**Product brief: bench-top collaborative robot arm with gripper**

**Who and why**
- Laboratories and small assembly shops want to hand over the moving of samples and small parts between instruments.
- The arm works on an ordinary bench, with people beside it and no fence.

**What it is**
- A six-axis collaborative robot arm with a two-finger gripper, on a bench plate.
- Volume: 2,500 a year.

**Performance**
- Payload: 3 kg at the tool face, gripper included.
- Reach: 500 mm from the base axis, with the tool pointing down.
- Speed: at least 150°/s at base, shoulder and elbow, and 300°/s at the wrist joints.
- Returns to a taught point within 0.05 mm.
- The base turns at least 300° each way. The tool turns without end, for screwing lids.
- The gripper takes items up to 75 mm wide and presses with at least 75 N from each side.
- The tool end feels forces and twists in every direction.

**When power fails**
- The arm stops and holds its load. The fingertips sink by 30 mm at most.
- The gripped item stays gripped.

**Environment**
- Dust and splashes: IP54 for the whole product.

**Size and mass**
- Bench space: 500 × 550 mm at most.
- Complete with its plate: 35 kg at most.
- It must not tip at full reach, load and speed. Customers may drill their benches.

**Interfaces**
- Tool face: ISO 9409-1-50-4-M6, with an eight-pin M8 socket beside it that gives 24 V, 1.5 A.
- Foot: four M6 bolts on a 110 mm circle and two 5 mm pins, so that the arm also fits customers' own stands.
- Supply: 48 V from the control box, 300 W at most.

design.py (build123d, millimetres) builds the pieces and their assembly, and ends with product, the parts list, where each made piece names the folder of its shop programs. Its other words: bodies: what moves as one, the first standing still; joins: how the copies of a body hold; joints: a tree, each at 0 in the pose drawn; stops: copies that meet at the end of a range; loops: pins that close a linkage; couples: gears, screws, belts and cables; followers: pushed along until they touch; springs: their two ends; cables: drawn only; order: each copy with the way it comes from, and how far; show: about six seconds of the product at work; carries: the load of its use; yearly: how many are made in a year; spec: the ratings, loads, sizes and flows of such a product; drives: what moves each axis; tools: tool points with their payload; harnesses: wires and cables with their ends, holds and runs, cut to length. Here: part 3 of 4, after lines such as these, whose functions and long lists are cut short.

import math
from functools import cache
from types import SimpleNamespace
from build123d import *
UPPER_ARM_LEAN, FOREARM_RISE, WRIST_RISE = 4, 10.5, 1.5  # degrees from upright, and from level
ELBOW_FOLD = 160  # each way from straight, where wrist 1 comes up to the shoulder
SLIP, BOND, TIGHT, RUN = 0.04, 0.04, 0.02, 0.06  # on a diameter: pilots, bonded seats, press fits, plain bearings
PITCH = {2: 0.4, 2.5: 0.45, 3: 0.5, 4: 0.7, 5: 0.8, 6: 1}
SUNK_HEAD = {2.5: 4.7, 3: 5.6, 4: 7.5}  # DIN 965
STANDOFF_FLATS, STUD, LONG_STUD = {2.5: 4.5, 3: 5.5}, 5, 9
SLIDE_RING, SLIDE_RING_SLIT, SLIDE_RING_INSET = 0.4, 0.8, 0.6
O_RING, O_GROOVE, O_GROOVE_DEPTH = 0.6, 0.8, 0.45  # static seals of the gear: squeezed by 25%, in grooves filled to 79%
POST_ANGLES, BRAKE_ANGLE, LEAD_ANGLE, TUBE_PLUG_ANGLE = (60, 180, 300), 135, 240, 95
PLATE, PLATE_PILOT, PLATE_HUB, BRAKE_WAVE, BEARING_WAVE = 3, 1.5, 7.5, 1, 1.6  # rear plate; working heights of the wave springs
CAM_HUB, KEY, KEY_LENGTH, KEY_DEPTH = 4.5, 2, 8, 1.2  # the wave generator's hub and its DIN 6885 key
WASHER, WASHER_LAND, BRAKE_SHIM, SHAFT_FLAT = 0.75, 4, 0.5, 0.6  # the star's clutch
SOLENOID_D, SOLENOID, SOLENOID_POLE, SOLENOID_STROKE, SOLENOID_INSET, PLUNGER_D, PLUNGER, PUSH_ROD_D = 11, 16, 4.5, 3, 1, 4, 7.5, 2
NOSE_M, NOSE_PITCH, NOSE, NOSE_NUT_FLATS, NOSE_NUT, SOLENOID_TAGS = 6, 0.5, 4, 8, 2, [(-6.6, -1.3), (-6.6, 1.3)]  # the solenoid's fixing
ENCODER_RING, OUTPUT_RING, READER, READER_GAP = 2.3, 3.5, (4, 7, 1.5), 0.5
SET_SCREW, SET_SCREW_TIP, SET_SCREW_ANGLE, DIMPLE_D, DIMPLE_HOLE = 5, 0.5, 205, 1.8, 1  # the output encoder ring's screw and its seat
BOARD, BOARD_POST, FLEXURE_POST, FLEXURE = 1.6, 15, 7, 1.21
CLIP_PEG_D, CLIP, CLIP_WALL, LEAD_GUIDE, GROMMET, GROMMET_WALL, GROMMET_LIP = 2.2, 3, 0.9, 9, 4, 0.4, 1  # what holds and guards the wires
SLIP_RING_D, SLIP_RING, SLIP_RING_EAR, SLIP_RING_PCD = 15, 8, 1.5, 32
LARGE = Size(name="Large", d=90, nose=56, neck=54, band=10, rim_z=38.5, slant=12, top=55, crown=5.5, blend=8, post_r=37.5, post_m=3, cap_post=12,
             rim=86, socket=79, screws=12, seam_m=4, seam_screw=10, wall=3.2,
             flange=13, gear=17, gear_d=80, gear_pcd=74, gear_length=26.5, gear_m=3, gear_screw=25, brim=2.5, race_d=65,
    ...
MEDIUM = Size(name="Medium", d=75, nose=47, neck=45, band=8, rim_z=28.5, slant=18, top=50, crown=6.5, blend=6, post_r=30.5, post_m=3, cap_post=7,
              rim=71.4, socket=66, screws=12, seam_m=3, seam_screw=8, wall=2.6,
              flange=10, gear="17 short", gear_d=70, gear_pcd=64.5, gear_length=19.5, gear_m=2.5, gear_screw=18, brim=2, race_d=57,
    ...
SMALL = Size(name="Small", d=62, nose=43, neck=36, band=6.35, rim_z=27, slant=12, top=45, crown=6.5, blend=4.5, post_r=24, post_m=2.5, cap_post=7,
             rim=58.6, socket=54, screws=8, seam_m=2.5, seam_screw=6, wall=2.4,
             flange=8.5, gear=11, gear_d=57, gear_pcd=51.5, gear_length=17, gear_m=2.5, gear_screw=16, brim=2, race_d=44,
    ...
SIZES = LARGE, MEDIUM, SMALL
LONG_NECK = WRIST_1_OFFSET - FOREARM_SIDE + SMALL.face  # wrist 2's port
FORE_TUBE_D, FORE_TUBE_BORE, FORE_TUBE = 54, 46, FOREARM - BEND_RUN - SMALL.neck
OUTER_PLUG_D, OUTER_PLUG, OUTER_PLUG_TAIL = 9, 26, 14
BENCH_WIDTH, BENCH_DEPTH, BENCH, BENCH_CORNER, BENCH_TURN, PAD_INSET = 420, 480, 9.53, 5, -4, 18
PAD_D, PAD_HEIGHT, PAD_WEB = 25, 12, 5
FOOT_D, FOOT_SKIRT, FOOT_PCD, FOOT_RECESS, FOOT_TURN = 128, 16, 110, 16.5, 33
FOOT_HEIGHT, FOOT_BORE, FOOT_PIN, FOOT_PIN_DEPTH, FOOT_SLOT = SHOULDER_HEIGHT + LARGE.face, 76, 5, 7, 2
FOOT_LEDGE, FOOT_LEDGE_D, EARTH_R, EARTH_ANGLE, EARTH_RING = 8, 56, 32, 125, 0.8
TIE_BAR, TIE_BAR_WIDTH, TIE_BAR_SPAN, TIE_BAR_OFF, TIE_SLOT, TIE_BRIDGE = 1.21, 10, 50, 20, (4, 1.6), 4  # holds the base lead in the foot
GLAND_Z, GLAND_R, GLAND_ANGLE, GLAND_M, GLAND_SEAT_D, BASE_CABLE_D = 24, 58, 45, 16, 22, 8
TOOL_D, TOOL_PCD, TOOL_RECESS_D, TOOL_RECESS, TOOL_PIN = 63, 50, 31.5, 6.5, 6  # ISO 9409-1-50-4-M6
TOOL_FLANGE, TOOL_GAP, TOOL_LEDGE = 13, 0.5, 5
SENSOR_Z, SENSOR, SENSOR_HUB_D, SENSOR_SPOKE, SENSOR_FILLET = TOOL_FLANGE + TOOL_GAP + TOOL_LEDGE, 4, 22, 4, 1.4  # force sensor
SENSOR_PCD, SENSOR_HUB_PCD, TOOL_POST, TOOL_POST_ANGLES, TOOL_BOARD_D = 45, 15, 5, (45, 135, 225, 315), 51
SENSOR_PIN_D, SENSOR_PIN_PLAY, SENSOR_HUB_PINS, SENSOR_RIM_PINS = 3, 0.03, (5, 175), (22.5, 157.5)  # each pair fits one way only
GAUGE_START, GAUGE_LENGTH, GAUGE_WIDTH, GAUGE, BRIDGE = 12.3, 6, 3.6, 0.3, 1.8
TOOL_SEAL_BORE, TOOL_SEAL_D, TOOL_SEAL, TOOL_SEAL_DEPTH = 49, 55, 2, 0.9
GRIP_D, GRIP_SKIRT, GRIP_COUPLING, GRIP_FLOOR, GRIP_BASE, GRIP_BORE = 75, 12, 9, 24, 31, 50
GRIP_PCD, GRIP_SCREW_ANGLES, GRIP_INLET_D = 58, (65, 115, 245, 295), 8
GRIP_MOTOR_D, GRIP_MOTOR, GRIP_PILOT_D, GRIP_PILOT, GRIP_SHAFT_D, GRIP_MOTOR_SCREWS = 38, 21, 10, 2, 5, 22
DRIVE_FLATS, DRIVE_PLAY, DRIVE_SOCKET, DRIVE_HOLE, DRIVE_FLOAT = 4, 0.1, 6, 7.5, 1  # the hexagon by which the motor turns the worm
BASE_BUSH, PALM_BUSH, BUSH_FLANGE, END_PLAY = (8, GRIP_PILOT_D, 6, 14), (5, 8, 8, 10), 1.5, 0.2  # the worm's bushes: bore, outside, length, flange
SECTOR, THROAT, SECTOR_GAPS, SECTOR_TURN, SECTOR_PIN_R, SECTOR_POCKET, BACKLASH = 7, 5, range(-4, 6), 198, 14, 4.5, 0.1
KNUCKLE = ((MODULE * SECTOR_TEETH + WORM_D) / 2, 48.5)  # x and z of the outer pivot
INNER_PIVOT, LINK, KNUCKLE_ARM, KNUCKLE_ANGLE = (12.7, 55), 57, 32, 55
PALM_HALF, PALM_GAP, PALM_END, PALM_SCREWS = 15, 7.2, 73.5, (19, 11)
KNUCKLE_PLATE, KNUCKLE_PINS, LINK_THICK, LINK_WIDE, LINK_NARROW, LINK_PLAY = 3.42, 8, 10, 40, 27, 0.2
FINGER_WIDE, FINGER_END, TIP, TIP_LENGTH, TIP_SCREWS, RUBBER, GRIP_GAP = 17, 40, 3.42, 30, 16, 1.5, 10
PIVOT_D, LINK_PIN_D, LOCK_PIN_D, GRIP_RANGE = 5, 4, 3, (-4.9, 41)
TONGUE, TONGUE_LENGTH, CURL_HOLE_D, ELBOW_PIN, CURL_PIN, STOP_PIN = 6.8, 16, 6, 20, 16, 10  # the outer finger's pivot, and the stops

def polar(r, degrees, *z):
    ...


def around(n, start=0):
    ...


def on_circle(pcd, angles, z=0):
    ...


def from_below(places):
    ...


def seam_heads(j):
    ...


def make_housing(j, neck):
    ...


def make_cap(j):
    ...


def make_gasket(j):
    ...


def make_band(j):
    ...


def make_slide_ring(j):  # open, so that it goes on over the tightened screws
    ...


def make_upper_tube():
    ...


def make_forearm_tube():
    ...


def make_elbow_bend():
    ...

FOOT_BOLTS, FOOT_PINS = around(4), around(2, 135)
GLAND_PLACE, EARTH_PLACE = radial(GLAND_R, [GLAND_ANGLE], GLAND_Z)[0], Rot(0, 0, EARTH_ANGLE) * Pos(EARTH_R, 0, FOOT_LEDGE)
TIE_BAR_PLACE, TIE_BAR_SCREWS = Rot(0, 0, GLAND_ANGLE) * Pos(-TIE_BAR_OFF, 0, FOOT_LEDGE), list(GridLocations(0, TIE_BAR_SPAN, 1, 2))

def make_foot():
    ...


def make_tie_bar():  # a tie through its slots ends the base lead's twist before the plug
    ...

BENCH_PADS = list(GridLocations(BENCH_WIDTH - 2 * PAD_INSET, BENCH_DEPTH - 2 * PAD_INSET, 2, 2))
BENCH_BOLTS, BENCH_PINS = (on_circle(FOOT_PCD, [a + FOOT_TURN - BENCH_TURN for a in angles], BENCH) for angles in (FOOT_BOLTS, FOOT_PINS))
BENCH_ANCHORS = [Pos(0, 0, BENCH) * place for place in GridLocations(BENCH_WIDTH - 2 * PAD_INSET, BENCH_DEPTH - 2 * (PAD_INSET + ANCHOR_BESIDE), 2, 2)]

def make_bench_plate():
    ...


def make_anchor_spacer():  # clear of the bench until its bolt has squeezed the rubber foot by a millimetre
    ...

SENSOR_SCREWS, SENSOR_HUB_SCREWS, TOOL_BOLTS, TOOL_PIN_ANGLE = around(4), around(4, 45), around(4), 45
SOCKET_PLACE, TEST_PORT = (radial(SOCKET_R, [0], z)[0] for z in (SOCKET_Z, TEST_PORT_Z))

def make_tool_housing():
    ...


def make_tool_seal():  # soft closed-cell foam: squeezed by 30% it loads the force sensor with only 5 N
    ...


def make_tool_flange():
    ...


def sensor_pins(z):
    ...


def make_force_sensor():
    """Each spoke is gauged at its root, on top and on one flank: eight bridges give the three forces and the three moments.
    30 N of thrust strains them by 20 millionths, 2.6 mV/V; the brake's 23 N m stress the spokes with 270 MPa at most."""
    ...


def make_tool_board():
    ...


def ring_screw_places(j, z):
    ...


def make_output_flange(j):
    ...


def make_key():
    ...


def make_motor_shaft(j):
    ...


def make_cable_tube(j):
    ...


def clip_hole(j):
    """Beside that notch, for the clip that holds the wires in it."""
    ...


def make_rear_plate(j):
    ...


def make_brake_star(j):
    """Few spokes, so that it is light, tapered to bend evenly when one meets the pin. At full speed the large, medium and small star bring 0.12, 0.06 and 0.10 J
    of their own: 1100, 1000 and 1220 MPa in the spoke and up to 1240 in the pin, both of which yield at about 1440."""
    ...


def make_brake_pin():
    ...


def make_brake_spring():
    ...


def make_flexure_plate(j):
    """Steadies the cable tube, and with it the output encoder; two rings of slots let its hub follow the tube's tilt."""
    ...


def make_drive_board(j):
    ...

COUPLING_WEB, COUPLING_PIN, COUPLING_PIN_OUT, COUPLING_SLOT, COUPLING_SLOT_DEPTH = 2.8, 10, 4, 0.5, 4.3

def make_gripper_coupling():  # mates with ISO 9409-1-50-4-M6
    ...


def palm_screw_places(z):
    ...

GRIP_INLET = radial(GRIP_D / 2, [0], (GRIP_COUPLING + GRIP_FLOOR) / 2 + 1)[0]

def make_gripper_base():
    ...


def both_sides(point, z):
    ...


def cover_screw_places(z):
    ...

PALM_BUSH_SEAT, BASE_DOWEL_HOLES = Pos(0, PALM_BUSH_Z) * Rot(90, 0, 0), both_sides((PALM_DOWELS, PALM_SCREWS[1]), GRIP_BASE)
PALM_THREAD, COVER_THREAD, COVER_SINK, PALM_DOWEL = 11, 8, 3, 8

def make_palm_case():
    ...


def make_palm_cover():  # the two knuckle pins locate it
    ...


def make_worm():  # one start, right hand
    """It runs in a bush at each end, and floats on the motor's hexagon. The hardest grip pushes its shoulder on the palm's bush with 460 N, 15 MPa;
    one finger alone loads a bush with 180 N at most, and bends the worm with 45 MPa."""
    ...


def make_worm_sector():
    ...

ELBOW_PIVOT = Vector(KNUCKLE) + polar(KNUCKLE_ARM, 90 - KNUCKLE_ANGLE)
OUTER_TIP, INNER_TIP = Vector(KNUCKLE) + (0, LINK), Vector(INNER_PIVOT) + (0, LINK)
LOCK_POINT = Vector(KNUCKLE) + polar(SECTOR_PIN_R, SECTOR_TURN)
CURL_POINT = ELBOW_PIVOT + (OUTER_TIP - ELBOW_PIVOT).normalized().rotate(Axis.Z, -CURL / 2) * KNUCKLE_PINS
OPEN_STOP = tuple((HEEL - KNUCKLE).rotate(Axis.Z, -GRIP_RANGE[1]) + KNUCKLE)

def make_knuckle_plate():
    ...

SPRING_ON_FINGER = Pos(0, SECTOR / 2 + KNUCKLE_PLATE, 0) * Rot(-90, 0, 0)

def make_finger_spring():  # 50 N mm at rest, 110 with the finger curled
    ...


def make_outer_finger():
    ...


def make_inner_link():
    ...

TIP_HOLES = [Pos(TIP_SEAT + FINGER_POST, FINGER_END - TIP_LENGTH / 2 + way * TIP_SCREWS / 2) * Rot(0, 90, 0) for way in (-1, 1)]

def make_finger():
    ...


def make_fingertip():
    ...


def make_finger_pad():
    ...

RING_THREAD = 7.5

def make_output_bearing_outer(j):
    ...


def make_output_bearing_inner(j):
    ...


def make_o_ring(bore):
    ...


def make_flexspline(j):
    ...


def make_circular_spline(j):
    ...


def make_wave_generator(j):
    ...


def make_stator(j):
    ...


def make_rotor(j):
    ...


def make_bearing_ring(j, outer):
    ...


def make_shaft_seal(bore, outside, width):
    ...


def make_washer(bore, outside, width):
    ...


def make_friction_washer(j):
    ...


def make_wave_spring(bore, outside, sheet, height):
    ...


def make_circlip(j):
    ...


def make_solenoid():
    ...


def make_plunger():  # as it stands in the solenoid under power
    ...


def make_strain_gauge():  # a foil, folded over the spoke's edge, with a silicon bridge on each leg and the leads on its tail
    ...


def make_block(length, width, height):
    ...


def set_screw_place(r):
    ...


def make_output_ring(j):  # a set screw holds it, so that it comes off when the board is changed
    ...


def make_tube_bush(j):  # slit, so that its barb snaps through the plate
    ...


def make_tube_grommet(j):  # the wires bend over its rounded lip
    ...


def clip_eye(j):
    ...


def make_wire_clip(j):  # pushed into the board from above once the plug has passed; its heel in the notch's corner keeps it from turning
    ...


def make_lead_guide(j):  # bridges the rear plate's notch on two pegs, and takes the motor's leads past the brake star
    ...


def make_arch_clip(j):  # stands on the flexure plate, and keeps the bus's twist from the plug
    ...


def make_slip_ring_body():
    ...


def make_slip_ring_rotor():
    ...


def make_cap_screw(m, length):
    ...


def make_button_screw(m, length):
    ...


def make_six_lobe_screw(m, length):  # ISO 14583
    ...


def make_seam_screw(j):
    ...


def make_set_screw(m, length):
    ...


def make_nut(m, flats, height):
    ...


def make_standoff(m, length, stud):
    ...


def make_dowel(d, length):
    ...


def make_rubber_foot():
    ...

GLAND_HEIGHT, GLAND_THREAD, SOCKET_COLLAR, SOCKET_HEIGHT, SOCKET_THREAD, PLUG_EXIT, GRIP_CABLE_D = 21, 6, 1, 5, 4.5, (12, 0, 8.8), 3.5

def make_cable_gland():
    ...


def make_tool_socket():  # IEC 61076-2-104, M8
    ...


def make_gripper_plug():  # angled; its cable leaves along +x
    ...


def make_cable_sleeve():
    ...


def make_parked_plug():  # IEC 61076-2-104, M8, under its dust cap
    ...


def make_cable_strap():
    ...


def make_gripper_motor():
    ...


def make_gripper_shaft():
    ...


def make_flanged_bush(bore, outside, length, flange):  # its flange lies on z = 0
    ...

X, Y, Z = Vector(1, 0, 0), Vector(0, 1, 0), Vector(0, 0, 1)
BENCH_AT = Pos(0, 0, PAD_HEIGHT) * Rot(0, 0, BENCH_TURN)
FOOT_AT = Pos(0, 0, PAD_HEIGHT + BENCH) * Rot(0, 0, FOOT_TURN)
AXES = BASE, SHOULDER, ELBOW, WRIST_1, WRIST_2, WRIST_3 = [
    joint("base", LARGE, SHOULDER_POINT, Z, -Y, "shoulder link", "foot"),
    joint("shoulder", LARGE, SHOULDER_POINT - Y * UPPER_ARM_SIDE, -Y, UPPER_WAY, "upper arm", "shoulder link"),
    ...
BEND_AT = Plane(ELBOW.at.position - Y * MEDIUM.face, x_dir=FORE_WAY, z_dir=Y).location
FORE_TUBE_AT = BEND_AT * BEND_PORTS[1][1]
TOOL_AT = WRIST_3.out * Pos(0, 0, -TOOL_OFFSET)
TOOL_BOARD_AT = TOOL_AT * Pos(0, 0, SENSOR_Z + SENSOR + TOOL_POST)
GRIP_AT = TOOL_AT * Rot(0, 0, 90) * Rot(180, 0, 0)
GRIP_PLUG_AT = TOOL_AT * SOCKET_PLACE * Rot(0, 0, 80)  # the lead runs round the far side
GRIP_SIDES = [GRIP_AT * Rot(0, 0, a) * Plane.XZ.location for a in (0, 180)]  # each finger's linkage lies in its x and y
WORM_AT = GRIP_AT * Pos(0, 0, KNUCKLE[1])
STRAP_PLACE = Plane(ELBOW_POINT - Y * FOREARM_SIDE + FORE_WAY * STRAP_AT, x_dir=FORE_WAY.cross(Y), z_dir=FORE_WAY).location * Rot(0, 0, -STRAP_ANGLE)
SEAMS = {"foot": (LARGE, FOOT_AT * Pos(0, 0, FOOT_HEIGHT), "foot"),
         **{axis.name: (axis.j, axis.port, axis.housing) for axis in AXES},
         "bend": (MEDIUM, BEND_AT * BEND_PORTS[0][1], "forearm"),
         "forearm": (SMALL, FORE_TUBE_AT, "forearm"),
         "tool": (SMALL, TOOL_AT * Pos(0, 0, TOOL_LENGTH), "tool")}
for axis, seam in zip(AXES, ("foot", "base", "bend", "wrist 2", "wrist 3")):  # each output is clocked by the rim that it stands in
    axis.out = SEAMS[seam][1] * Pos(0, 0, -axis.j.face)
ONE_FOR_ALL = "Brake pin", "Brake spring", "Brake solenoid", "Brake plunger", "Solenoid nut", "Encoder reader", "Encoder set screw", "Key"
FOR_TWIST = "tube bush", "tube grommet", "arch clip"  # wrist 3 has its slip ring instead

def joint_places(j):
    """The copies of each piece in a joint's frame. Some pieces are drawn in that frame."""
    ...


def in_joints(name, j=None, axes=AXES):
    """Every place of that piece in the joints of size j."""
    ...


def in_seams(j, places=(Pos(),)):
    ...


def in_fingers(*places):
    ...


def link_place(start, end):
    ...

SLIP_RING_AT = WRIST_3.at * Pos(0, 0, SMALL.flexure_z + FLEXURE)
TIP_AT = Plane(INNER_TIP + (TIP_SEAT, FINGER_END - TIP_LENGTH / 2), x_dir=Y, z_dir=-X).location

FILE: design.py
OUTER_AT = link_place(ELBOW_PIVOT, OUTER_TIP)
STRAP_EYE = STRAP_PLACE * Pos((FORE_TUBE_D + OUTER_PLUG_D) / 2, 0)

# The plugs on the boards, and their nets from pin 1 on
BUS, PHASES = ("+48V", "GND", "BUS_A", "BUS_B"), ("U", "V", "W")
FUSED_BUS = "+48V_FUSED", *BUS[1:]
TOOL_IO = "TOOL_A", "TOOL_B", "DI1", "DI0", "+24V", "DO1", "DO0", "GND"  # the first two are an RS-485 pair, or analogue inputs
TOOL_WAYS = *TOOL_IO, "+24V", "GND"  # two contacts share each pole
TOOL_BUS_PLUG, TOOL_IO_PLUG, GAUGE_PLUGS = (-13.5, 2), (11.5, -2), [Rot(0, 0, a) * Pos(17, 8) for a in around(4)]


def bridge_nets(k):
    return "+3V3", *[f"{face}{k + 1}_{pole}" for face in ("TOP", "FLANK") for pole in "PN"], "GND"


def plug_places(j):
    """Place and angle of the bus plug toward the port, of that toward the cable tube, and of the motor's plug."""
    return (j.port_plug, 0), (polar(0.75 * j.board_d / 2, TUBE_PLUG_ANGLE), TUBE_PLUG_ANGLE), (polar(j.plug_r, LEAD_ANGLE), LEAD_ANGLE)


if __name__ == "__main__":
    assembly = Compound(children=[
        BENCH_AT * make_bench_plate(),  # Bench plate-1
        *[BENCH_AT * place * make_rubber_foot() for place in BENCH_PADS],  # Rubber foot
        *[BENCH_AT * Pos(0, 0, -PAD_WEB) * place * make_cap_screw(5, 12) for place in from_below(BENCH_PADS)],  # Rubber foot screw
        *[BENCH_AT * Pos(0, 0, -BENCH) * place * make_anchor_spacer() for place in BENCH_ANCHORS],  # Anchor spacer
        *[BENCH_AT * Pos(0, 0, -7) * place * make_dowel(FOOT_PIN, 12) for place in BENCH_PINS],  # Foot pin
        FOOT_AT * make_foot(),  # Foot-1
        *[FOOT_AT * place * make_cap_screw(6, 25) for place in on_circle(FOOT_PCD, FOOT_BOLTS, FOOT_SKIRT)],  # Foot bolt
        FOOT_AT * EARTH_PLACE * Pos(0, 0, EARTH_RING) * make_cap_screw(4, 8),  # Earth screw-1
        FOOT_AT * GLAND_PLACE * make_cable_gland(),  # Cable gland-1
        FOOT_AT * TIE_BAR_PLACE * make_tie_bar(),  # Tie bar-1
        *[FOOT_AT * TIE_BAR_PLACE * Pos(0, 0, TIE_BAR) * place * make_cap_screw(4, 8) for place in TIE_BAR_SCREWS],  # Tie bar screw
        *[place * make_housing(LARGE, LARGE.neck) for place in in_joints("housing", LARGE)],  # Large housing
        *[place * make_cap(LARGE) for place in in_joints("cap", LARGE)],  # Large cap
        *[place * make_gasket(LARGE) for place in in_joints("gasket", LARGE)],  # Large gasket
        *[place * make_six_lobe_screw(LARGE.post_m, 6) for place in in_joints("cap screw", LARGE)],  # Large cap screw
        *[place * make_stator(LARGE) for place in in_joints("stator", LARGE)],  # Large stator
        *[place * make_rotor(LARGE) for place in in_joints("rotor", LARGE)],  # Large rotor
        *[place * make_motor_shaft(LARGE) for place in in_joints("motor shaft", LARGE)],  # Large motor shaft
        *[place * make_bearing_ring(LARGE, False) for place in in_joints("shaft bearing inner", LARGE)],  # Large shaft bearing inner
        *[place * make_bearing_ring(LARGE, True) for place in in_joints("shaft bearing outer", LARGE)],  # Large shaft bearing outer
        *[place * make_wave_spring(LARGE.bearing[1] - 5, LARGE.bearing[1] - 0.4, 0.4, BEARING_WAVE) for place in in_joints("bearing wave spring", LARGE)],  # Large bearing wave spring
        *[place * make_shaft_seal(*LARGE.seal) for place in in_joints("shaft seal", LARGE)],  # Large shaft seal
        *[place * make_rear_plate(LARGE) for place in in_joints("rear plate", LARGE)],  # Large rear plate
        *[place * make_flexspline(LARGE) for place in in_joints("flexspline", LARGE)],  # Large flexspline
        *[place * make_wave_generator(LARGE) for place in in_joints("wave generator", LARGE)],  # Large wave generator
        *[place * make_circular_spline(LARGE) for place in in_joints("circular spline", LARGE)],  # Large circular spline
        *[place * make_o_ring(LARGE.brim_seal) for place in in_joints("brim O-ring", LARGE)],  # Large brim O-ring
        *[place * make_o_ring(LARGE.spline_seal) for place in in_joints("spline O-ring", LARGE)],  # Large spline O-ring
        *[place * make_output_bearing_outer(LARGE) for place in in_joints("output bearing outer", LARGE)],  # Large output bearing outer
        *[place * make_output_bearing_inner(LARGE) for place in in_joints("output bearing inner", LARGE)],  # Large output bearing inner
        *[place * make_cap_screw(LARGE.gear_m, LARGE.gear_screw) for place in in_joints("gear screw", LARGE)],  # Large gear screw
        *[place * make_output_flange(LARGE) for place in in_joints("output flange", LARGE)],  # Large output flange
        *[place * make_cap_screw(LARGE.gear_m, LARGE.ring_screw) for place in in_joints("flange screw", LARGE)],  # Large flange screw
        *[place * make_shaft_seal(*LARGE.end_seal) for place in in_joints("flange seal", LARGE)],  # Large flange seal
        *[place * make_cable_tube(LARGE) for place in in_joints("cable tube", LARGE)],  # Large cable tube
        *[place * make_friction_washer(LARGE) for place in in_joints("friction washer", LARGE)],  # Large friction washer
        *[place * make_brake_star(LARGE) for place in in_joints("brake star", LARGE)],  # Large brake star
        *[place * make_wave_spring(LARGE.end + 0.3, LARGE.end + 7, LARGE.clutch_sheet, BRAKE_WAVE) for place in in_joints("brake wave spring", LARGE)],  # Large brake wave spring
        *[place * make_washer(LARGE.end + 0.1, LARGE.end + 2 * WASHER_LAND, BRAKE_SHIM) for place in in_joints("brake shim", LARGE)],  # Large brake shim
        *[place * make_circlip(LARGE) for place in in_joints("circlip", LARGE)],  # Large circlip
        *[place * make_washer(LARGE.end + BOND, LARGE.encoder_d, ENCODER_RING) for place in in_joints("motor encoder ring", LARGE)],  # Large motor encoder ring
        *[place * make_output_ring(LARGE) for place in in_joints("output encoder ring", LARGE)],  # Large output encoder ring
        *[place * make_standoff(LARGE.post_m, BOARD_POST, LONG_STUD) for place in in_joints("board post", LARGE)],  # Large board post
        *[place * make_drive_board(LARGE) for place in in_joints("drive board", LARGE)],  # Large drive board
        *[place * make_wire_clip(LARGE) for place in in_joints("wire clip", LARGE)],  # Large wire clip
        *[place * make_lead_guide(LARGE) for place in in_joints("lead guide", LARGE)],  # Large lead guide
        *[place * make_arch_clip(LARGE) for place in in_joints("arch clip", LARGE)],  # Large arch clip
        *[place * make_tube_grommet(LARGE) for place in in_joints("tube grommet", LARGE)],  # Large tube grommet
        *[place * make_standoff(LARGE.post_m, FLEXURE_POST, STUD) for place in in_joints("flexure post", LARGE)],  # Large flexure post
        *[place * make_flexure_plate(LARGE) for place in in_joints("flexure plate", LARGE)],  # Large flexure plate
        *[place * make_tube_bush(LARGE) for place in in_joints("tube bush", LARGE)],  # Large tube bush
        *[place * make_standoff(LARGE.post_m, LARGE.cap_post, STUD) for place in in_joints("cap post", LARGE)],  # Large cap post
        *[place * make_seam_screw(LARGE) for place in in_seams(LARGE, seam_heads(LARGE))],  # Large seam screw
        *[place * Pos(0, 0, SLIDE_RING_INSET) * make_slide_ring(LARGE) for place in in_seams(LARGE)],  # Large slide ring
        *[place * make_band(LARGE) for place in in_seams(LARGE)],  # Large band
        *[place * make_housing(MEDIUM, MEDIUM.neck) for place in in_joints("housing", MEDIUM)],  # Medium housing
        *[place * make_cap(MEDIUM) for place in in_joints("cap", MEDIUM)],  # Medium cap
        *[place * make_gasket(MEDIUM) for place in in_joints("gasket", MEDIUM)],  # Medium gasket
        *[place * make_six_lobe_screw(MEDIUM.post_m, 6) for place in in_joints("cap screw", MEDIUM)],  # Medium cap screw
        *[place * make_stator(MEDIUM) for place in in_joints("stator", MEDIUM)],  # Medium stator
        *[place * make_rotor(MEDIUM) for place in in_joints("rotor", MEDIUM)],  # Medium rotor
        *[place * make_motor_shaft(MEDIUM) for place in in_joints("motor shaft", MEDIUM)],  # Medium motor shaft
        *[place * make_bearing_ring(MEDIUM, False) for place in in_joints("shaft bearing inner", MEDIUM)],  # Medium shaft bearing inner
        *[place * make_bearing_ring(MEDIUM, True) for place in in_joints("shaft bearing outer", MEDIUM)],  # Medium shaft bearing outer
        *[place * make_wave_spring(MEDIUM.bearing[1] - 5, MEDIUM.bearing[1] - 0.4, 0.4, BEARING_WAVE) for place in in_joints("bearing wave spring", MEDIUM)],  # Medium bearing wave spring
        *[place * make_shaft_seal(*MEDIUM.seal) for place in in_joints("shaft seal", MEDIUM)],  # Medium shaft seal
        *[place * make_rear_plate(MEDIUM) for place in in_joints("rear plate", MEDIUM)],  # Medium rear plate
        *[place * make_flexspline(MEDIUM) for place in in_joints("flexspline", MEDIUM)],  # Medium flexspline
        *[place * make_wave_generator(MEDIUM) for place in in_joints("wave generator", MEDIUM)],  # Medium wave generator
        *[place * make_circular_spline(MEDIUM) for place in in_joints("circular spline", MEDIUM)],  # Medium circular spline
        *[place * make_o_ring(MEDIUM.brim_seal) for place in in_joints("brim O-ring", MEDIUM)],  # Medium brim O-ring
        *[place * make_o_ring(MEDIUM.spline_seal) for place in in_joints("spline O-ring", MEDIUM)],  # Medium spline O-ring
        *[place * make_output_bearing_outer(MEDIUM) for place in in_joints("output bearing outer", MEDIUM)],  # Medium output bearing outer
        *[place * make_output_bearing_inner(MEDIUM) for place in in_joints("output bearing inner", MEDIUM)],  # Medium output bearing inner
        *[place * make_cap_screw(MEDIUM.gear_m, MEDIUM.gear_screw) for place in in_joints("gear screw", MEDIUM)],  # Medium gear screw
        *[place * make_output_flange(MEDIUM) for place in in_joints("output flange", MEDIUM)],  # Medium output flange
        *[place * make_cap_screw(MEDIUM.gear_m, MEDIUM.ring_screw) for place in in_joints("flange screw", MEDIUM)],  # Medium flange screw
        *[place * make_shaft_seal(*MEDIUM.end_seal) for place in in_joints("flange seal", MEDIUM)],  # Medium flange seal
        *[place * make_cable_tube(MEDIUM) for place in in_joints("cable tube", MEDIUM)],  # Medium cable tube
        *[place * make_friction_washer(MEDIUM) for place in in_joints("friction washer", MEDIUM)],  # Medium friction washer
        *[place * make_brake_star(MEDIUM) for place in in_joints("brake star", MEDIUM)],  # Medium brake star
        *[place * make_wave_spring(MEDIUM.end + 0.3, MEDIUM.end + 7, MEDIUM.clutch_sheet, BRAKE_WAVE) for place in in_joints("brake wave spring", MEDIUM)],  # Medium brake wave spring
        *[place * make_washer(MEDIUM.end + 0.1, MEDIUM.end + 2 * WASHER_LAND, BRAKE_SHIM) for place in in_joints("brake shim", MEDIUM)],  # Medium brake shim
        *[place * make_circlip(MEDIUM) for place in in_joints("circlip", MEDIUM)],  # Medium circlip
        *[place * make_washer(MEDIUM.end + BOND, MEDIUM.encoder_d, ENCODER_RING) for place in in_joints("motor encoder ring", MEDIUM)],  # Medium motor encoder ring
        *[place * make_output_ring(MEDIUM) for place in in_joints("output encoder ring", MEDIUM)],  # Medium output encoder ring
        *[place * make_standoff(MEDIUM.post_m, BOARD_POST, LONG_STUD) for place in in_joints("board post", MEDIUM)],  # Medium board post
        *[place * make_drive_board(MEDIUM) for place in in_joints("drive board", MEDIUM)],  # Medium drive board
        *[place * make_wire_clip(MEDIUM) for place in in_joints("wire clip", MEDIUM)],  # Medium wire clip
        *[place * make_lead_guide(MEDIUM) for place in in_joints("lead guide", MEDIUM)],  # Medium lead guide
        *[place * make_arch_clip(MEDIUM) for place in in_joints("arch clip", MEDIUM)],  # Medium arch clip
        *[place * make_tube_grommet(MEDIUM) for place in in_joints("tube grommet", MEDIUM)],  # Medium tube grommet
        *[place * make_standoff(MEDIUM.post_m, FLEXURE_POST, STUD) for place in in_joints("flexure post", MEDIUM)],  # Medium flexure post
        *[place * make_flexure_plate(MEDIUM) for place in in_joints("flexure plate", MEDIUM)],  # Medium flexure plate
        *[place * make_tube_bush(MEDIUM) for place in in_joints("tube bush", MEDIUM)],  # Medium tube bush
        *[place * make_standoff(MEDIUM.post_m, MEDIUM.cap_post, STUD) for place in in_joints("cap post", MEDIUM)],  # Medium cap post

        *[place * make_seam_screw(MEDIUM) for place in in_seams(MEDIUM, seam_heads(MEDIUM))],  # Medium seam screw
        *[place * Pos(0, 0, SLIDE_RING_INSET) * make_slide_ring(MEDIUM) for place in in_seams(MEDIUM)],  # Medium slide ring
        *[place * make_band(MEDIUM) for place in in_seams(MEDIUM)],  # Medium band
        *[place * make_housing(SMALL, SMALL.neck) for place in (WRIST_1.at, WRIST_3.at)],  # Small housing
        WRIST_2.at * make_housing(SMALL, LONG_NECK),  # Long neck housing-1
        *[place * make_cap(SMALL) for place in in_joints("cap", SMALL)],  # Small cap
        *[place * make_gasket(SMALL) for place in in_joints("gasket", SMALL)],  # Small gasket
        *[place * make_six_lobe_screw(SMALL.post_m, 6) for place in in_joints("cap screw", SMALL)],  # Small cap screw
        *[place * make_stator(SMALL) for place in in_joints("stator", SMALL)],  # Small stator
        *[place * make_rotor(SMALL) for place in in_joints("rotor", SMALL)],  # Small rotor
        *[place * make_motor_shaft(SMALL) for place in in_joints("motor shaft", SMALL)],  # Small motor shaft
        *[place * make_bearing_ring(SMALL, False) for place in in_joints("shaft bearing inner", SMALL)],  # Small shaft bearing inner
        *[place * make_bearing_ring(SMALL, True) for place in in_joints("shaft bearing outer", SMALL)],  # Small shaft bearing outer
        *[place * make_wave_spring(SMALL.bearing[1] - 5, SMALL.bearing[1] - 0.4, 0.4, BEARING_WAVE) for place in in_joints("bearing wave spring", SMALL)],  # Small bearing wave spring
        *[place * make_shaft_seal(*SMALL.seal) for place in in_joints("shaft seal", SMALL)],  # Small shaft seal
        *[place * make_rear_plate(SMALL) for place in in_joints("rear plate", SMALL)],  # Small rear plate
        *[place * make_flexspline(SMALL) for place in in_joints("flexspline", SMALL)],  # Small flexspline
        *[place * make_wave_generator(SMALL) for place in in_joints("wave generator", SMALL)],  # Small wave generator
        *[place * make_circular_spline(SMALL) for place in in_joints("circular spline", SMALL)],  # Small circular spline
        *[place * make_o_ring(SMALL.brim_seal) for place in in_joints("brim O-ring", SMALL)],  # Small brim O-ring
        *[place * make_o_ring(SMALL.spline_seal) for place in in_joints("spline O-ring", SMALL)],  # Small spline O-ring
        *[place * make_output_bearing_outer(SMALL) for place in in_joints("output bearing outer", SMALL)],  # Small output bearing outer
        *[place * make_output_bearing_inner(SMALL) for place in in_joints("output bearing inner", SMALL)],  # Small output bearing inner
        *[place * make_cap_screw(SMALL.gear_m, SMALL.gear_screw) for place in in_joints("gear screw", SMALL)],  # Small gear screw
        *[place * make_output_flange(SMALL) for place in in_joints("output flange", SMALL)],  # Small output flange
        *[place * make_cap_screw(SMALL.gear_m, SMALL.ring_screw) for place in in_joints("flange screw", SMALL)],  # Small flange screw
        *[place * make_shaft_seal(*SMALL.end_seal) for place in in_joints("flange seal", SMALL)],  # Small flange seal
        *[place * make_cable_tube(SMALL) for place in in_joints("cable tube", SMALL)],  # Small cable tube
        *[place * make_friction_washer(SMALL) for place in in_joints("friction washer", SMALL)],  # Small friction washer
        *[place * make_brake_star(SMALL) for place in in_joints("brake star", SMALL)],  # Small brake star
        *[place * make_wave_spring(SMALL.end + 0.3, SMALL.end + 7, SMALL.clutch_sheet, BRAKE_WAVE) for place in in_joints("brake wave spring", SMALL)],  # Small brake wave spring
        *[place * make_washer(SMALL.end + 0.1, SMALL.end + 2 * WASHER_LAND, BRAKE_SHIM) for place in in_joints("brake shim", SMALL)],  # Small brake shim
        *[place * make_circlip(SMALL) for place in in_joints("circlip", SMALL)],  # Small circlip
        *[place * make_washer(SMALL.end + BOND, SMALL.encoder_d, ENCODER_RING) for place in in_joints("motor encoder ring", SMALL)],  # Small motor encoder ring
        *[place * make_output_ring(SMALL) for place in in_joints("output encoder ring", SMALL)],  # Small output encoder ring
        *[place * make_standoff(SMALL.post_m, BOARD_POST, LONG_STUD) for place in in_joints("board post", SMALL)],  # Small board post
        *[place * make_drive_board(SMALL) for place in in_joints("drive board", SMALL)],  # Small drive board
        *[place * make_wire_clip(SMALL) for place in in_joints("wire clip", SMALL)],  # Small wire clip
        *[place * make_lead_guide(SMALL) for place in in_joints("lead guide", SMALL)],  # Small lead guide
        *[place * make_arch_clip(SMALL) for place in in_joints("arch clip", SMALL, AXES[:-1])],  # Small arch clip
        *[place * make_tube_grommet(SMALL) for place in in_joints("tube grommet", SMALL, AXES[:-1])],  # Small tube grommet
        *[place * make_standoff(SMALL.post_m, FLEXURE_POST, STUD) for place in in_joints("flexure post", SMALL)],  # Small flexure post
        *[place * make_flexure_plate(SMALL) for place in in_joints("flexure plate", SMALL)],  # Small flexure plate
        *[place * make_tube_bush(SMALL) for place in in_joints("tube bush", SMALL, AXES[:-1])],  # Small tube bush
        *[place * make_standoff(SMALL.post_m, SMALL.cap_post, STUD) for place in in_joints("cap post", SMALL)],  # Small cap post
        *[place * make_seam_screw(SMALL) for place in in_seams(SMALL, seam_heads(SMALL))],  # Small seam screw
        *[place * Pos(0, 0, SLIDE_RING_INSET) * make_slide_ring(SMALL) for place in in_seams(SMALL)],  # Small slide ring
        *[place * make_band(SMALL) for place in in_seams(SMALL)],  # Small band
        *[place * make_brake_pin() for place in in_joints("Brake pin")],  # Brake pin
        *[place * make_brake_spring() for place in in_joints("Brake spring")],  # Brake spring
        *[place * make_solenoid() for place in in_joints("Brake solenoid")],  # Brake solenoid
        *[place * make_plunger() for place in in_joints("Brake plunger")],  # Brake plunger
        *[place * make_nut(NOSE_M, NOSE_NUT_FLATS, NOSE_NUT) for place in in_joints("Solenoid nut")],  # Solenoid nut
        *[place * make_block(*READER) for place in in_joints("Encoder reader")],  # Encoder reader
        *[place * make_set_screw(2, SET_SCREW) for place in in_joints("Encoder set screw")],  # Encoder set screw
        *[place * make_key() for place in in_joints("Key")],  # Key
        SHOULDER.port * make_upper_tube(),  # Upper arm tube-1
        BEND_AT * make_elbow_bend(),  # Elbow bend-1
        FORE_TUBE_AT * make_forearm_tube(),  # Forearm tube-1
        STRAP_PLACE * make_cable_strap(),  # Cable strap-1
        STRAP_EYE * make_parked_plug(),  # Parked plug-1
        SLIP_RING_AT * make_slip_ring_body(),  # Slip ring body-1
        SLIP_RING_AT * make_slip_ring_rotor(),  # Slip ring rotor-1
        *[SLIP_RING_AT * place * make_cap_screw(2, 5) for place in on_circle(SLIP_RING_PCD, POST_ANGLES, SLIP_RING_EAR)],  # Slip ring screw
        *[SLIP_RING_AT * place * make_nut(2, 4, 1.6) for place in from_below(on_circle(SLIP_RING_PCD, POST_ANGLES, -FLEXURE))],  # Slip ring nut
        TOOL_AT * make_tool_housing(),  # Tool housing-1
        TOOL_AT * make_tool_flange(),  # Tool flange-1
        TOOL_AT * Pos(0, 0, TOOL_FLANGE + TOOL_GAP + TOOL_SEAL_DEPTH - TOOL_SEAL) * make_tool_seal(),  # Tool seal-1
        TOOL_AT * Pos(0, 0, SENSOR_Z) * make_force_sensor(),  # Force sensor flexure-1
        *[TOOL_AT * Pos(0, 0, SENSOR_Z + SENSOR) * place * make_strain_gauge() for place in PolarLocations(GAUGE_START, 4)],  # Strain gauge
        *[TOOL_AT * place * make_dowel(SENSOR_PIN_D, 2 * SENSOR) for place in sensor_pins(SENSOR_Z - SENSOR)],  # Sensor pin
        *[TOOL_AT * place * make_cap_screw(2.5, 8) for place in on_circle(SENSOR_PCD, SENSOR_SCREWS, SENSOR_Z + SENSOR)],  # Sensor rim screw
        *[TOOL_AT * place * make_cap_screw(3, 10) for place in on_circle(SENSOR_HUB_PCD, SENSOR_HUB_SCREWS, SENSOR_Z + SENSOR)],  # Sensor hub screw
        *[TOOL_AT * place * make_standoff(2.5, TOOL_POST, 8) for place in on_circle(SENSOR_PCD, TOOL_POST_ANGLES, SENSOR_Z + SENSOR)],  # Tool board post
        TOOL_BOARD_AT * make_tool_board(),  # Tool board-1
        *[TOOL_BOARD_AT * place * make_button_screw(2.5, 5) for place in on_circle(SENSOR_PCD, TOOL_POST_ANGLES, BOARD)],  # Tool board screw
        TOOL_AT * SOCKET_PLACE * make_tool_socket(),  # Tool socket-1
        TOOL_AT * TEST_PORT * make_cap_screw(2.5, 4),  # Test port screw-1
        GRIP_PLUG_AT * make_gripper_plug(),  # Gripper plug-1
        GRIP_AT * make_gripper_coupling(),  # Gripper coupling-1
        GRIP_AT * Pos(*polar(TOOL_PCD / 2, TOOL_PIN_ANGLE, COUPLING_PIN_OUT - COUPLING_PIN)) * make_dowel(TOOL_PIN, COUPLING_PIN),  # Coupling pin-1
        *[GRIP_AT * place * make_cap_screw(6, 10) for place in on_circle(TOOL_PCD, TOOL_BOLTS, COUPLING_WEB)],  # Coupling screw
        GRIP_AT * make_gripper_base(),  # Gripper base-1
        *[GRIP_AT * place * make_cap_screw(4, 25) for place in on_circle(GRIP_PCD, GRIP_SCREW_ANGLES, GRIP_BASE - 4.2)],  # Gripper base screw
        GRIP_AT * GRIP_INLET * make_cable_sleeve(),  # Cable sleeve-1
        GRIP_AT * Pos(0, 0, GRIP_FLOOR) * make_gripper_motor(),  # Gripper motor-1
        GRIP_AT * Pos(0, 0, GRIP_FLOOR) * make_gripper_shaft(),  # Gripper motor shaft-1
        *[GRIP_AT * place * make_cap_screw(2.5, 8) for place in on_circle(GRIP_MOTOR_SCREWS, (90, 270), GRIP_BASE - 2.7)],  # Gripper motor screw
        WORM_AT * make_worm(),  # Worm-1
        GRIP_AT * Pos(0, 0, GRIP_BASE) * make_flanged_bush(*BASE_BUSH),  # Base bush-1
        GRIP_SIDES[1] * PALM_BUSH_SEAT * make_flanged_bush(*PALM_BUSH),  # Palm bush-1
        GRIP_SIDES[1] * make_palm_case(),  # Palm case-1
        GRIP_SIDES[0] * make_palm_cover(),  # Palm cover-1
        *[GRIP_SIDES[0] * place * make_cap_screw(2.5, 10) for place in cover_screw_places(PALM_HALF - COVER_SINK)],  # Palm cover screw
        *[GRIP_AT * Pos(0, 0, -PALM_DOWEL / 2) * place * make_dowel(LOCK_PIN_D, PALM_DOWEL) for place in BASE_DOWEL_HOLES],  # Palm dowel
        *[GRIP_AT * place * make_cap_screw(3, 16) for place in palm_screw_places(GRIP_FLOOR)],  # Palm screw
        *[side * Pos(*KNUCKLE) * Rot(0, 0, SECTOR_TURN) * Rot(flip, 0, 0) * make_worm_sector() for side, flip in zip(GRIP_SIDES, (0, 180))],  # Worm sector
        *[place * make_knuckle_plate() for place in in_fingers(Pos(*KNUCKLE, SECTOR / 2), Pos(*KNUCKLE, -SECTOR / 2 - KNUCKLE_PLATE))],  # Knuckle plate
        *[place * make_dowel(LOCK_PIN_D, 12) for place in in_fingers(Pos(LOCK_POINT - Z * 6))],  # Lock pin
        *[place * make_dowel(LINK_PIN_D, ELBOW_PIN) for place in in_fingers(Pos(ELBOW_PIVOT - Z * (SECTOR / 2 + KNUCKLE_PLATE)))],  # Outer finger pin
        *[place * make_dowel(LOCK_PIN_D, CURL_PIN) for place in in_fingers(Pos(CURL_POINT - Z * (SECTOR / 2 + KNUCKLE_PLATE)))],  # Curl stop pin
        *[place * make_dowel(LOCK_PIN_D, STOP_PIN) for place in in_fingers(*both_sides(OPEN_STOP, SECTOR / 2 + 0.5))],  # Open stop pin
        *[place * make_finger_spring() for place in in_fingers(OUTER_AT * SPRING_ON_FINGER)],  # Finger spring
        *[place * make_dowel(PIVOT_D, 2 * PALM_HALF) for place in in_fingers(Pos(*KNUCKLE, -PALM_HALF))],  # Knuckle pin
        *[place * make_outer_finger() for place in in_fingers(OUTER_AT)],  # Outer finger
        *[place * make_inner_link() for place in in_fingers(link_place(INNER_PIVOT, INNER_TIP))],  # Inner link
        *[place * make_dowel(LINK_PIN_D, 12) for place in in_fingers(Pos(*INNER_PIVOT, LINK_WIDE / 2 - 12), Pos(*INNER_PIVOT, -LINK_WIDE / 2))],  # Palm pin
        *[place * make_dowel(LINK_PIN_D, 26) for place in in_fingers(Pos(OUTER_TIP - Z * 13), Pos(INNER_TIP - Z * 13))],  # Finger pin
        *[place * make_finger() for place in in_fingers(Pos(INNER_TIP))],  # Finger
        *[place * make_fingertip() for place in in_fingers(TIP_AT)],  # Fingertip
        *[place * make_finger_pad() for place in in_fingers(TIP_AT * Pos(0, 0, TIP))],  # Finger pad
        *[place * make_button_screw(3, 8) for place in in_fingers(*[Pos(INNER_TIP) * hole for hole in TIP_HOLES])],  # Fingertip screw
    ])


# ================================================================ product
def point(at, *local):
    return [round(v, 3) for v in (at * Pos(*local or (0, 0, 0))).position]


def way(at, *local):
    return [round(v, 6) for v in (at * Pos(*local or (0, 0, 1))).position - at.position]


def copies(name, count, which=0):
    return [f"{name}-{which * count + k + 1}" for k in range(count)]


def every(axis, *names):
    """The names of these pieces' copies in one joint."""
    found = []
    for name in names:
        count, alike = len(joint_places(axis.j)[name]), [a for a in AXES if a.j is axis.j]
        if name in ONE_FOR_ALL:
            found += copies(name, count, AXES.index(axis))
        elif name == "housing":
            found += ["Long neck housing-1"] if axis is WRIST_2 else copies(f"{axis.j.name} housing", 1, [a for a in alike if a is not WRIST_2].index(axis))
        elif not (name in FOR_TWIST and axis is WRIST_3):
            found += copies(f"{axis.j.name} {name}", count, alike.index(axis))
    return found


def the(axis, name):
    return every(axis, name)[0]


def at_seam(seam, name):
    j = SEAMS[seam][0]
    return copies(f"{j.name} {name}", j.screws if name == "seam screw" else 1, [s for s in SEAMS if SEAMS[s][0] is j].index(seam))


# ---------------------------------------------------------------- pieces
GREY, BLUE, BRIGHT, BLACK = "#66676a paint", "#8fb8d0 plastic", "brushed aluminium", "#1c1c22 anodised"
WROUGHT = "aluminium 6061-T6"
pieces = {}


def made(name, material, finish, **more):
    pieces[name] = {"folder": name.lower().replace(" ", "_"), "material": material, "finish": finish, **more}


def bought(name, what, material=None, finish=None, grams=None, **more):
    pieces[name] = {"bought": what, **{k: v for k, v in (("material", material), ("finish", finish), ("grams", grams)) if v}, **more}


def thread(m, at, start, end, male=False, pitch=None):
    return {"male": male, "d": m, "pitch": pitch or PITCH[m], "from": point(at, 0, 0, start), "to": point(at, 0, 0, end)}


def standoff(name, m, length, stud):
    bought(name, f"male-female hexagon standoff M{m} x {length} + {stud}, {STANDOFF_FLATS[m]} across flats, steel", "steel", "nickel",
           threads=[thread(m, Pos(), 0, -stud, male=True), thread(m, Pos(), length, length - min(length - 1, 6))])


# rated, peak: the gear's limits for the average of a running cycle and for a start or stop.
# motor, amps: torque without end, and its phase current; stack length and 48 V winding are to order. Through the gear, at 70%, the motors
#   give 42, 30 and 8.8 N m. Stretched out level with the gripper and 3 kg at the flange the joints need 36, 20 and 6 N m;
#   with 2.1 kg between the pads, wrist 1 needs 7.3.
# clutch: newtons of the brake's wave spring. On dry linings (friction 0.3) the stars slip at 0.62, 0.37 and 0.14 N m; the shim under the circlip
#   is chosen by a test of that torque, to 15%. Driven from the output, with the gear's losses added, the joints then slip at 89, 53 and 20 N m,
#   and at most at 103, 61 and 23, of the 110, 71 and 25 that the gears bear for a moment. With no losses and the weakest setting they hold 53, 31 and 12.
# Amps that pass on to the next joint; series and height of the JST plugs; AWG and the two free lengths of the motor's leads; that of the bus from clip to plug.
# Grams of the bought parts.
RATINGS = {LARGE: SimpleNamespace(rated=39, peak=54, speed=180, motor=0.6, amps=4, clutch=85, through=4.3, plug="VH", plug_height=16, gauge=20, leads=(17, 50), port_loop=34, hat=62, spline=65, cam=50, outer=195, inner=210, stator=160, rotor=65),
           MEDIUM: SimpleNamespace(rated=27, peak=37, speed=180, motor=0.42, amps=2.8, clutch=60, through=2.9, plug="XH", plug_height=10, gauge=22, leads=(16, 39), port_loop=38, hat=40, spline=35, cam=42, outer=105, inner=105, stator=125, rotor=49),
           SMALL: SimpleNamespace(rated=8.8, peak=11, speed=360, motor=0.125, amps=1.8, clutch=28, through=2, plug="EH", plug_height=8, gauge=24, leads=(16, 35), port_loop=22, hat=25, spline=23, cam=15, outer=68, inner=70, stator=72, rotor=26)}
RATIO = 101
# Gears, output bearings, encoders, solenoids, slip ring, wire clips and the gripper's motor are units built to the maker's order;
# their outsides are sized after catalogue units, not taken from one

for j in SIZES:
    n, rating = j.name, RATINGS[j]
    made(f"{n} housing", "aluminium A380", GREY)
    made(f"{n} cap", "PC-ABS", BLUE)
    made(f"{n} gasket", "foam", "black rubber")
    made(f"{n} band", "rubber NBR", "black rubber")
    made(f"{n} slide ring", "PTFE", "white plastic", flexible=True)
    made(f"{n} output flange", "aluminium 7075-T6", "aluminium")
    made(f"{n} motor shaft", "alloy steel 42CrMo4", "steel")
    made(f"{n} cable tube", WROUGHT, "aluminium")
    made(f"{n} rear plate", WROUGHT, "aluminium")
    made(f"{n} brake star", "spring steel", "blackened steel")
    made(f"{n} flexure plate", "stainless steel 304", "stainless steel")
    made(f"{n} drive board", "FR4", "green")
    gear = f"strain wave reducer, hollow hat set {j.gear}, 100 to 1, {rating.peak} N m peak"
    bought(f"{n} flexspline", gear, "alloy steel", "bright steel", rating.hat)
    bought(f"{n} circular spline", gear, "ductile iron", "grey steel", rating.spline)
    bought(f"{n} wave generator", gear, "bearing steel", "bright steel", rating.cam)
    bearing = f"bolted crossed roller bearing {j.race_bore:g} x {j.gear_d}, sealed, with pilot for hat set {j.gear}"
    bought(f"{n} output bearing outer", bearing, "bearing steel", "ground steel", rating.outer)
    bought(f"{n} output bearing inner", bearing, "bearing steel", "ground steel", rating.inner, threads=[thread(j.gear_m, at, 0, -RING_THREAD) for at in ring_screw_places(j, j.ring_z + j.ring)])
    motor = f"frameless torque motor {j.stator} x {j.stack}, bore {j.rotor_bore}, {rating.motor} N m, 48 V {rating.amps} A"
    bought(f"{n} stator", motor, "laminated silicon steel and copper", "copper", rating.stator)
    bought(f"{n} rotor", motor, "steel ring with neodymium magnets", "nickel", rating.rotor)
    bought(f"{n} shaft bearing inner", f"BEARING {j.bearing_name}")
    bought(f"{n} shaft bearing outer", f"BEARING {j.bearing_name}")
    bought(f"{n} bearing wave spring", f"wave spring washer for a {j.bearing[1]} mm bearing seat, {round(1.6 * j.bearing[1], -1):g} N", "spring steel", "bright steel", flexible=True)
    bought(f"{n} brake wave spring", f"wave spring washer for a {j.end} mm shaft, {rating.clutch} N", "spring steel", "bright steel", flexible=True)
    bought(f"{n} friction washer", f"dry clutch friction washer {j.end} x {j.end + 2 * WASHER_LAND} x {WASHER}, D bore, resin lining on steel, friction 0.3", "steel", "#4a4038 plastic")
    bought(f"{n} brake shim", f"shim washer {j.end} x {j.end + 2 * WASHER_LAND} x {BRAKE_SHIM}, chosen from 0.3 to 0.7 in steps of 0.05", "spring steel", "bright steel")
    bought(f"{n} circlip", f"shaft circlip DIN 471 {j.end} x {j.clip[1]}, groove {j.clip[0]} x {j.clip[1] + 0.1:g}", "spring steel", "blackened spring steel", flexible=True)
    bought(f"{n} shaft seal", "rotary shaft seal {} x {} x {}, springless, nbr".format(*j.seal), "rubber NBR", "black rubber")
    bought(f"{n} flange seal", "rotary shaft seal {} x {} x {}, springless, nbr".format(*j.end_seal), "rubber NBR", "black rubber")
    bought(f"{n} brim O-ring", f"ORING {j.brim_seal}x{O_RING}", "rubber NBR", "black rubber")
    bought(f"{n} spline O-ring", f"ORING {j.spline_seal}x{O_RING}", "rubber NBR", "black rubber")
    bought(f"{n} motor encoder ring", f"magnetic encoder ring {j.encoder_d}, bore {j.end}, axial", "steel", "blackened steel")
    bought(f"{n} output encoder ring", f"magnetic encoder ring {j.encoder_d}, bore {j.tube_seat}, axial, absolute 19 bit", "steel", "blackened steel",
           threads=[thread(2, set_screw_place(0), j.encoder_d / 2, j.tube_seat / 2)])
    bought(f"{n} tube bush", f"slit clip-in plastic bush {j.tube_seat} x {j.tube_seat + 2} x 3", "acetal (POM)", "black plastic")
    bought(f"{n} wire clip", f"push-in nylon wire clip for a {j.port_bundle} mm bundle, with locating heel, reach {math.dist(clip_hole(j), clip_eye(j)):.1f}", "PA6", "white plastic")
    bought(f"{n} lead guide", f"push-in nylon wire saddle with two pegs for a {j.motor_bundle} mm bundle, {LEAD_GUIDE} long", "PA6", "white plastic")
    bought(f"{n} arch clip", f"push-in nylon stand-off wire clip for a {j.tube_bundle} mm bundle", "PA6", "white plastic")
    bought(f"{n} tube grommet", f"push-in plastic edge bush for a {j.tube_bore} mm tube", "acetal (POM)", "white plastic")
    bought(f"{n} gear screw", f"ISO4762 M{j.gear_m}x{j.gear_screw}")
    bought(f"{n} flange screw", f"ISO4762 M{j.gear_m}x{j.ring_screw}")
    bought(f"{n} cap screw", f"hexalobular pan head screw M{j.post_m} x 6, to ISO 14583", "stainless steel", "stainless steel", threads=[thread(j.post_m, Pos(), 0, -6, male=True)])
    bought(f"{n} seam screw", f"countersunk socket screw M{j.seam_m} x {j.seam_screw}, head to DIN 965", "steel", "zinc steel",
           threads=[thread(j.seam_m, Pos(), (j.seam_m - SUNK_HEAD[j.seam_m]) / 2, -j.seam_screw, male=True)])
    standoff(f"{n} board post", j.post_m, BOARD_POST, LONG_STUD)
    standoff(f"{n} flexure post", j.post_m, FLEXURE_POST, STUD)
    standoff(f"{n} cap post", j.post_m, j.cap_post, STUD)

made("Long neck housing", "aluminium A380", GREY)
made("Elbow bend", "aluminium A356", GREY)
made("Bench plate", "stainless steel 304", "brushed stainless steel")
made("Tie bar", "stainless steel 304", "stainless steel")
made("Brake pin", "alloy steel 42CrMo4", "blackened steel")
made("Brake spring", "stainless steel 304", "stainless steel")
made("Finger spring", "stainless steel 304", "stainless steel")
made("Tool seal", "foam", "black rubber")
made("Force sensor flexure", "aluminium 7075-T6", "aluminium")
made("Tool board", "FR4", "green")
# A hard, polished worm runs in grease on throated bronze sectors. The hardest grip presses their flanks with 260 MPa, or 365 if one finger takes it all; CuSn12 bears 425.
made("Worm", "case-hardening steel 16MnCr5", "polished steel")
made("Worm sector", "phosphor bronze", "black oxide")
made("Knuckle plate", "mild steel S235", "blackened steel")
made("Finger pad", "rubber NBR", "black rubber")
for name in ("Foot", "Upper arm tube", "Forearm tube", "Tool housing", "Tool flange"):
    made(name, WROUGHT, BRIGHT)
for name in ("Gripper coupling", "Gripper base", "Palm case", "Palm cover", "Outer finger", "Inner link", "Finger", "Fingertip", "Anchor spacer"):
    made(name, WROUGHT, BLACK)
# All screws of the arm and gripper but the earth screw come with a locking patch on the thread; they are listed plain
for name, what in {"Earth screw": "ISO4762 M4x8", "Rubber foot screw": "ISO4762 M5x12", "Foot pin": "ISO2338 5x12", "Foot bolt": "ISO4762 M6x25",
                   "Slip ring nut": "ISO4032 M2", "Slip ring screw": "ISO4762 M2x5", "Sensor pin": "ISO2338 3x8",
                   "Outer finger pin": f"ISO2338 4x{ELBOW_PIN}", "Curl stop pin": f"ISO2338 3x{CURL_PIN}", "Open stop pin": f"ISO2338 3x{STOP_PIN}",
                   "Sensor rim screw": "ISO4762 M2.5x8", "Sensor hub screw": "ISO4762 M3x10", "Tool board screw": "ISO7380 M2.5x5", "Coupling pin": "ISO2338 6x10",
                   "Coupling screw": "ISO4762 M6x10", "Gripper base screw": "ISO4762 M4x25", "Gripper motor screw": "ISO4762 M2.5x8", "Palm screw": "ISO4762 M3x16",
                   "Palm cover screw": "ISO4762 M2.5x10", "Palm dowel": f"ISO2338 3x{PALM_DOWEL}", "Tie bar screw": "ISO4762 M4x8", "Test port screw": "ISO4762 M2.5x4",
                   "Lock pin": "ISO2338 3x12", "Knuckle pin": "ISO2338 5x30", "Palm pin": "ISO2338 4x12", "Finger pin": "ISO2338 4x26", "Fingertip screw": "ISO7380 M3x8"}.items():
    bought(name, what)
standoff("Tool board post", 2.5, TOOL_POST, 8)
bought("Encoder set screw", f"set screw with cone point M2 x {SET_SCREW}", "steel", "blackened steel", threads=[thread(2, Pos(), 0, -SET_SCREW, male=True)])
bought("Key", f"parallel key DIN6885 A {KEY} x {KEY} x {KEY_LENGTH}, steel C45", "steel C45", "bright steel")
for name, sizes in (("Base bush", BASE_BUSH), ("Palm bush", PALM_BUSH)):
    bought(name, "solid bronze bush {} x {} x {} with collar {} x {}".format(*sizes, BUSH_FLANGE), "phosphor bronze", "bronze")
bought("Rubber foot", "screw-on rubber foot 25 x 12", "rubber", "black rubber")
bought("Cable gland", "brass cable gland M16 x 1.5, cable 5 to 9 mm, IP68", "brass", "nickel", 24, threads=[thread(GLAND_M, Pos(), 0, -GLAND_THREAD, True, 1.5)])
# 48 V for a tenth of a second gives 970 ampere-turns, and 1.2 N over the pin's whole travel against the spring's 0.3 N.
# Chopped to 0.4 W the coil then holds with 2 N against 0.7.
PUSH_SOLENOID = f"tubular push solenoid actuator {SOLENOID_D} x {SOLENOID}, threaded nose, 96 ohm, 48 V pulse, held at 0.4 W, 1.2 N, stroke {SOLENOID_STROKE}"
bought("Brake solenoid", PUSH_SOLENOID, "steel and copper", "zinc steel", 9, threads=[thread(NOSE_M, Pos(), 0, -NOSE, True, NOSE_PITCH)])
bought("Brake plunger", PUSH_SOLENOID, "steel", "nickel", 1.1)
bought("Solenoid nut", f"thin panel nut M{NOSE_M} x {NOSE_PITCH}, {NOSE_NUT_FLATS} across flats", "brass", "nickel", threads=[thread(NOSE_M, Pos(), 0, NOSE_NUT, pitch=NOSE_PITCH)])
bought("Encoder reader", "magnetic encoder read head, surface mount, SPI, 3.3 V", "epoxy", "black plastic", 0.1)
bought("Slip ring body", "flanged slip ring, 4 ways, 60 V 3 A, gold on gold", "PBT", "black plastic", 3)
bought("Slip ring rotor", "flanged slip ring, 4 ways, 60 V 3 A, gold on gold", "PBT", "gold", 1)
bought("Strain gauge", "silicon strain gauge, two full bridges of 1000 ohm on one foil, gauge factor 130, with leads", "polyimide", "#c8862a plastic", 0.02)
bought("Tool socket", "circular connector M8 A, 8 pins, panel, front mount, 30 V, 1.5 A", "brass", "nickel", 5,
       threads=[thread(8, Pos(), 0, -SOCKET_THREAD, True, 1), thread(8, Pos(), SOCKET_COLLAR, SOCKET_HEIGHT, True, 1)])
bought("Gripper plug", "angled cable plug M8 A, 8 pins, low profile, 30 V, 1.5 A", "brass", "nickel", 5, threads=[thread(8, Pos(), SOCKET_COLLAR, SOCKET_HEIGHT, pitch=1)])
bought("Parked plug", "moulded cable plug M8 with dust cap", "TPU", "black plastic", 5)
bought("Cable strap", "hook-and-loop cable strap, 17 wide", "fabric", "black fabric", 3, flexible=True)
bought("Cable sleeve", "rubber strain relief grommet for 3.5 mm cable, hole 8", "rubber", "black rubber")
GEAR_MOTOR = f"flat servo gear motor {GRIP_MOTOR_D} x {GRIP_MOTOR} with encoder and RS-485 controller, 24 V 30 W, 0.5 N m, 0.6 N m peak, 450 rpm unloaded, {DRIVE_FLATS} mm hexagon shaft"
bought("Gripper motor", GEAR_MOTOR, "steel", "steel", 110, threads=[thread(2.5, at, 0, -5) for at in on_circle(GRIP_MOTOR_SCREWS, (90, 270))])
bought("Gripper motor shaft", GEAR_MOTOR, "steel", "bright steel", 1.7)

# ---------------------------------------------------------------- bodies, joins and joints
bodies = {"foot": ["Bench plate-1", "Foot-1"], "shoulder link": [], "upper arm": ["Upper arm tube-1"], "forearm": ["Elbow bend-1", "Forearm tube-1", "Cable strap-1", "Parked plug-1"], "wrist 1 link": [],
          "wrist 2 link": ["Slip ring body-1", *copies("Slip ring screw", 3), *copies("Slip ring nut", 3)],
          "tool": ["Tool housing-1", "Tool flange-1", "Tool seal-1", "Force sensor flexure-1", "Tool board-1", "Tool socket-1", "Gripper plug-1", "Slip ring rotor-1", "Gripper coupling-1", "Coupling pin-1", "Gripper base-1",
                   "Test port screw-1", "Cable sleeve-1", "Gripper motor-1", "Palm case-1", "Palm cover-1", "Base bush-1", "Palm bush-1", *copies("Palm cover screw", 4),
                   *[copy for name in ("Gripper motor screw", "Palm dowel", "Knuckle pin") for copy in copies(name, 2)],
                   *[copy for name in ("Strain gauge", "Sensor pin", "Open stop pin", "Sensor rim screw", "Sensor hub screw", "Tool board post", "Tool board screw", "Coupling screw", "Gripper base screw", "Palm screw") for copy in copies(name, 4)]],
          "worm": ["Gripper motor shaft-1", "Worm-1"]}
joins = [*[[pin, "Bench plate-1", "press"] for pin in copies("Foot pin", 2) + copies("Anchor spacer", 4)], *[[gauge, "Force sensor flexure-1", "glue"] for gauge in copies("Strain gauge", 4)],
         ["Slip ring rotor-1", the(WRIST_3, "cable tube"), "glue"],  # soft silicone, which lets go for service
         *[[pin, host, "press"] for k, host in enumerate(("Tool housing-1", "Tool flange-1")) for pin in copies("Sensor pin", 2, k)], ["Tool seal-1", "Tool housing-1", "glue"],
         *[[pin, palm, "press"] for k, palm in enumerate(("Palm cover-1", "Palm case-1")) for pin in copies("Open stop pin", 2, k)],
         ["Cable strap-1", "Forearm tube-1", "tie"], ["Cable strap-1", "Parked plug-1", "tie"],  # wound round and closed by its own hooks and loops
         ["Cable sleeve-1", "Gripper base-1", "snap"],
         *[[copy, "Gripper base-1", "press"] for copy in ("Base bush-1", *copies("Palm dowel", 2))], *[[copy, "Palm case-1", "press"] for copy in ("Palm bush-1", *copies("Knuckle pin", 2))]]
joints, drives, couples, followers, stops, springs, loops = [], [], [], [], [], [], []

for seam, (_, _, link) in SEAMS.items():
    bodies[link] += at_seam(seam, "seam screw") + at_seam(seam, "slide ring") + at_seam(seam, "band")

STRAIGHT = 90 - UPPER_ARM_LEAN - FOREARM_RISE
for axis in AXES:  # base and shoulder stand on their outputs; the others carry theirs
    parent, child, sense = (axis.output, axis.housing, 1) if axis.j is LARGE else (axis.housing, axis.output, 1 if axis is ELBOW else -1)
    rating = RATINGS[axis.j]
    # The elbow's drive has no stop and turns 360 each way like the others; listed is what its own two links let it do
    joints.append({"name": axis.name, "type": "hinge", "on": parent, "moves": child, "at": point(axis.at, 0, 0, axis.j.seat - 8), "axis": way(axis.at, 0, 0, sense),
                   **({} if axis is WRIST_3 else {"range": [STRAIGHT - ELBOW_FOLD, STRAIGHT + ELBOW_FOLD] if axis is ELBOW else [-360, 360]})})
    drives.append({"joint": axis.name, "by": every(axis, "stator", "rotor"), "rated": rating.rated, "peak": rating.peak, "speed": rating.speed, "brake": True})
    couples.append({"follows": f"{axis.name} rotor", "drive": axis.name, "ratio": RATIO if axis is ELBOW else -RATIO, "between": every(axis, "wave generator", "circular spline"), "unit": True})
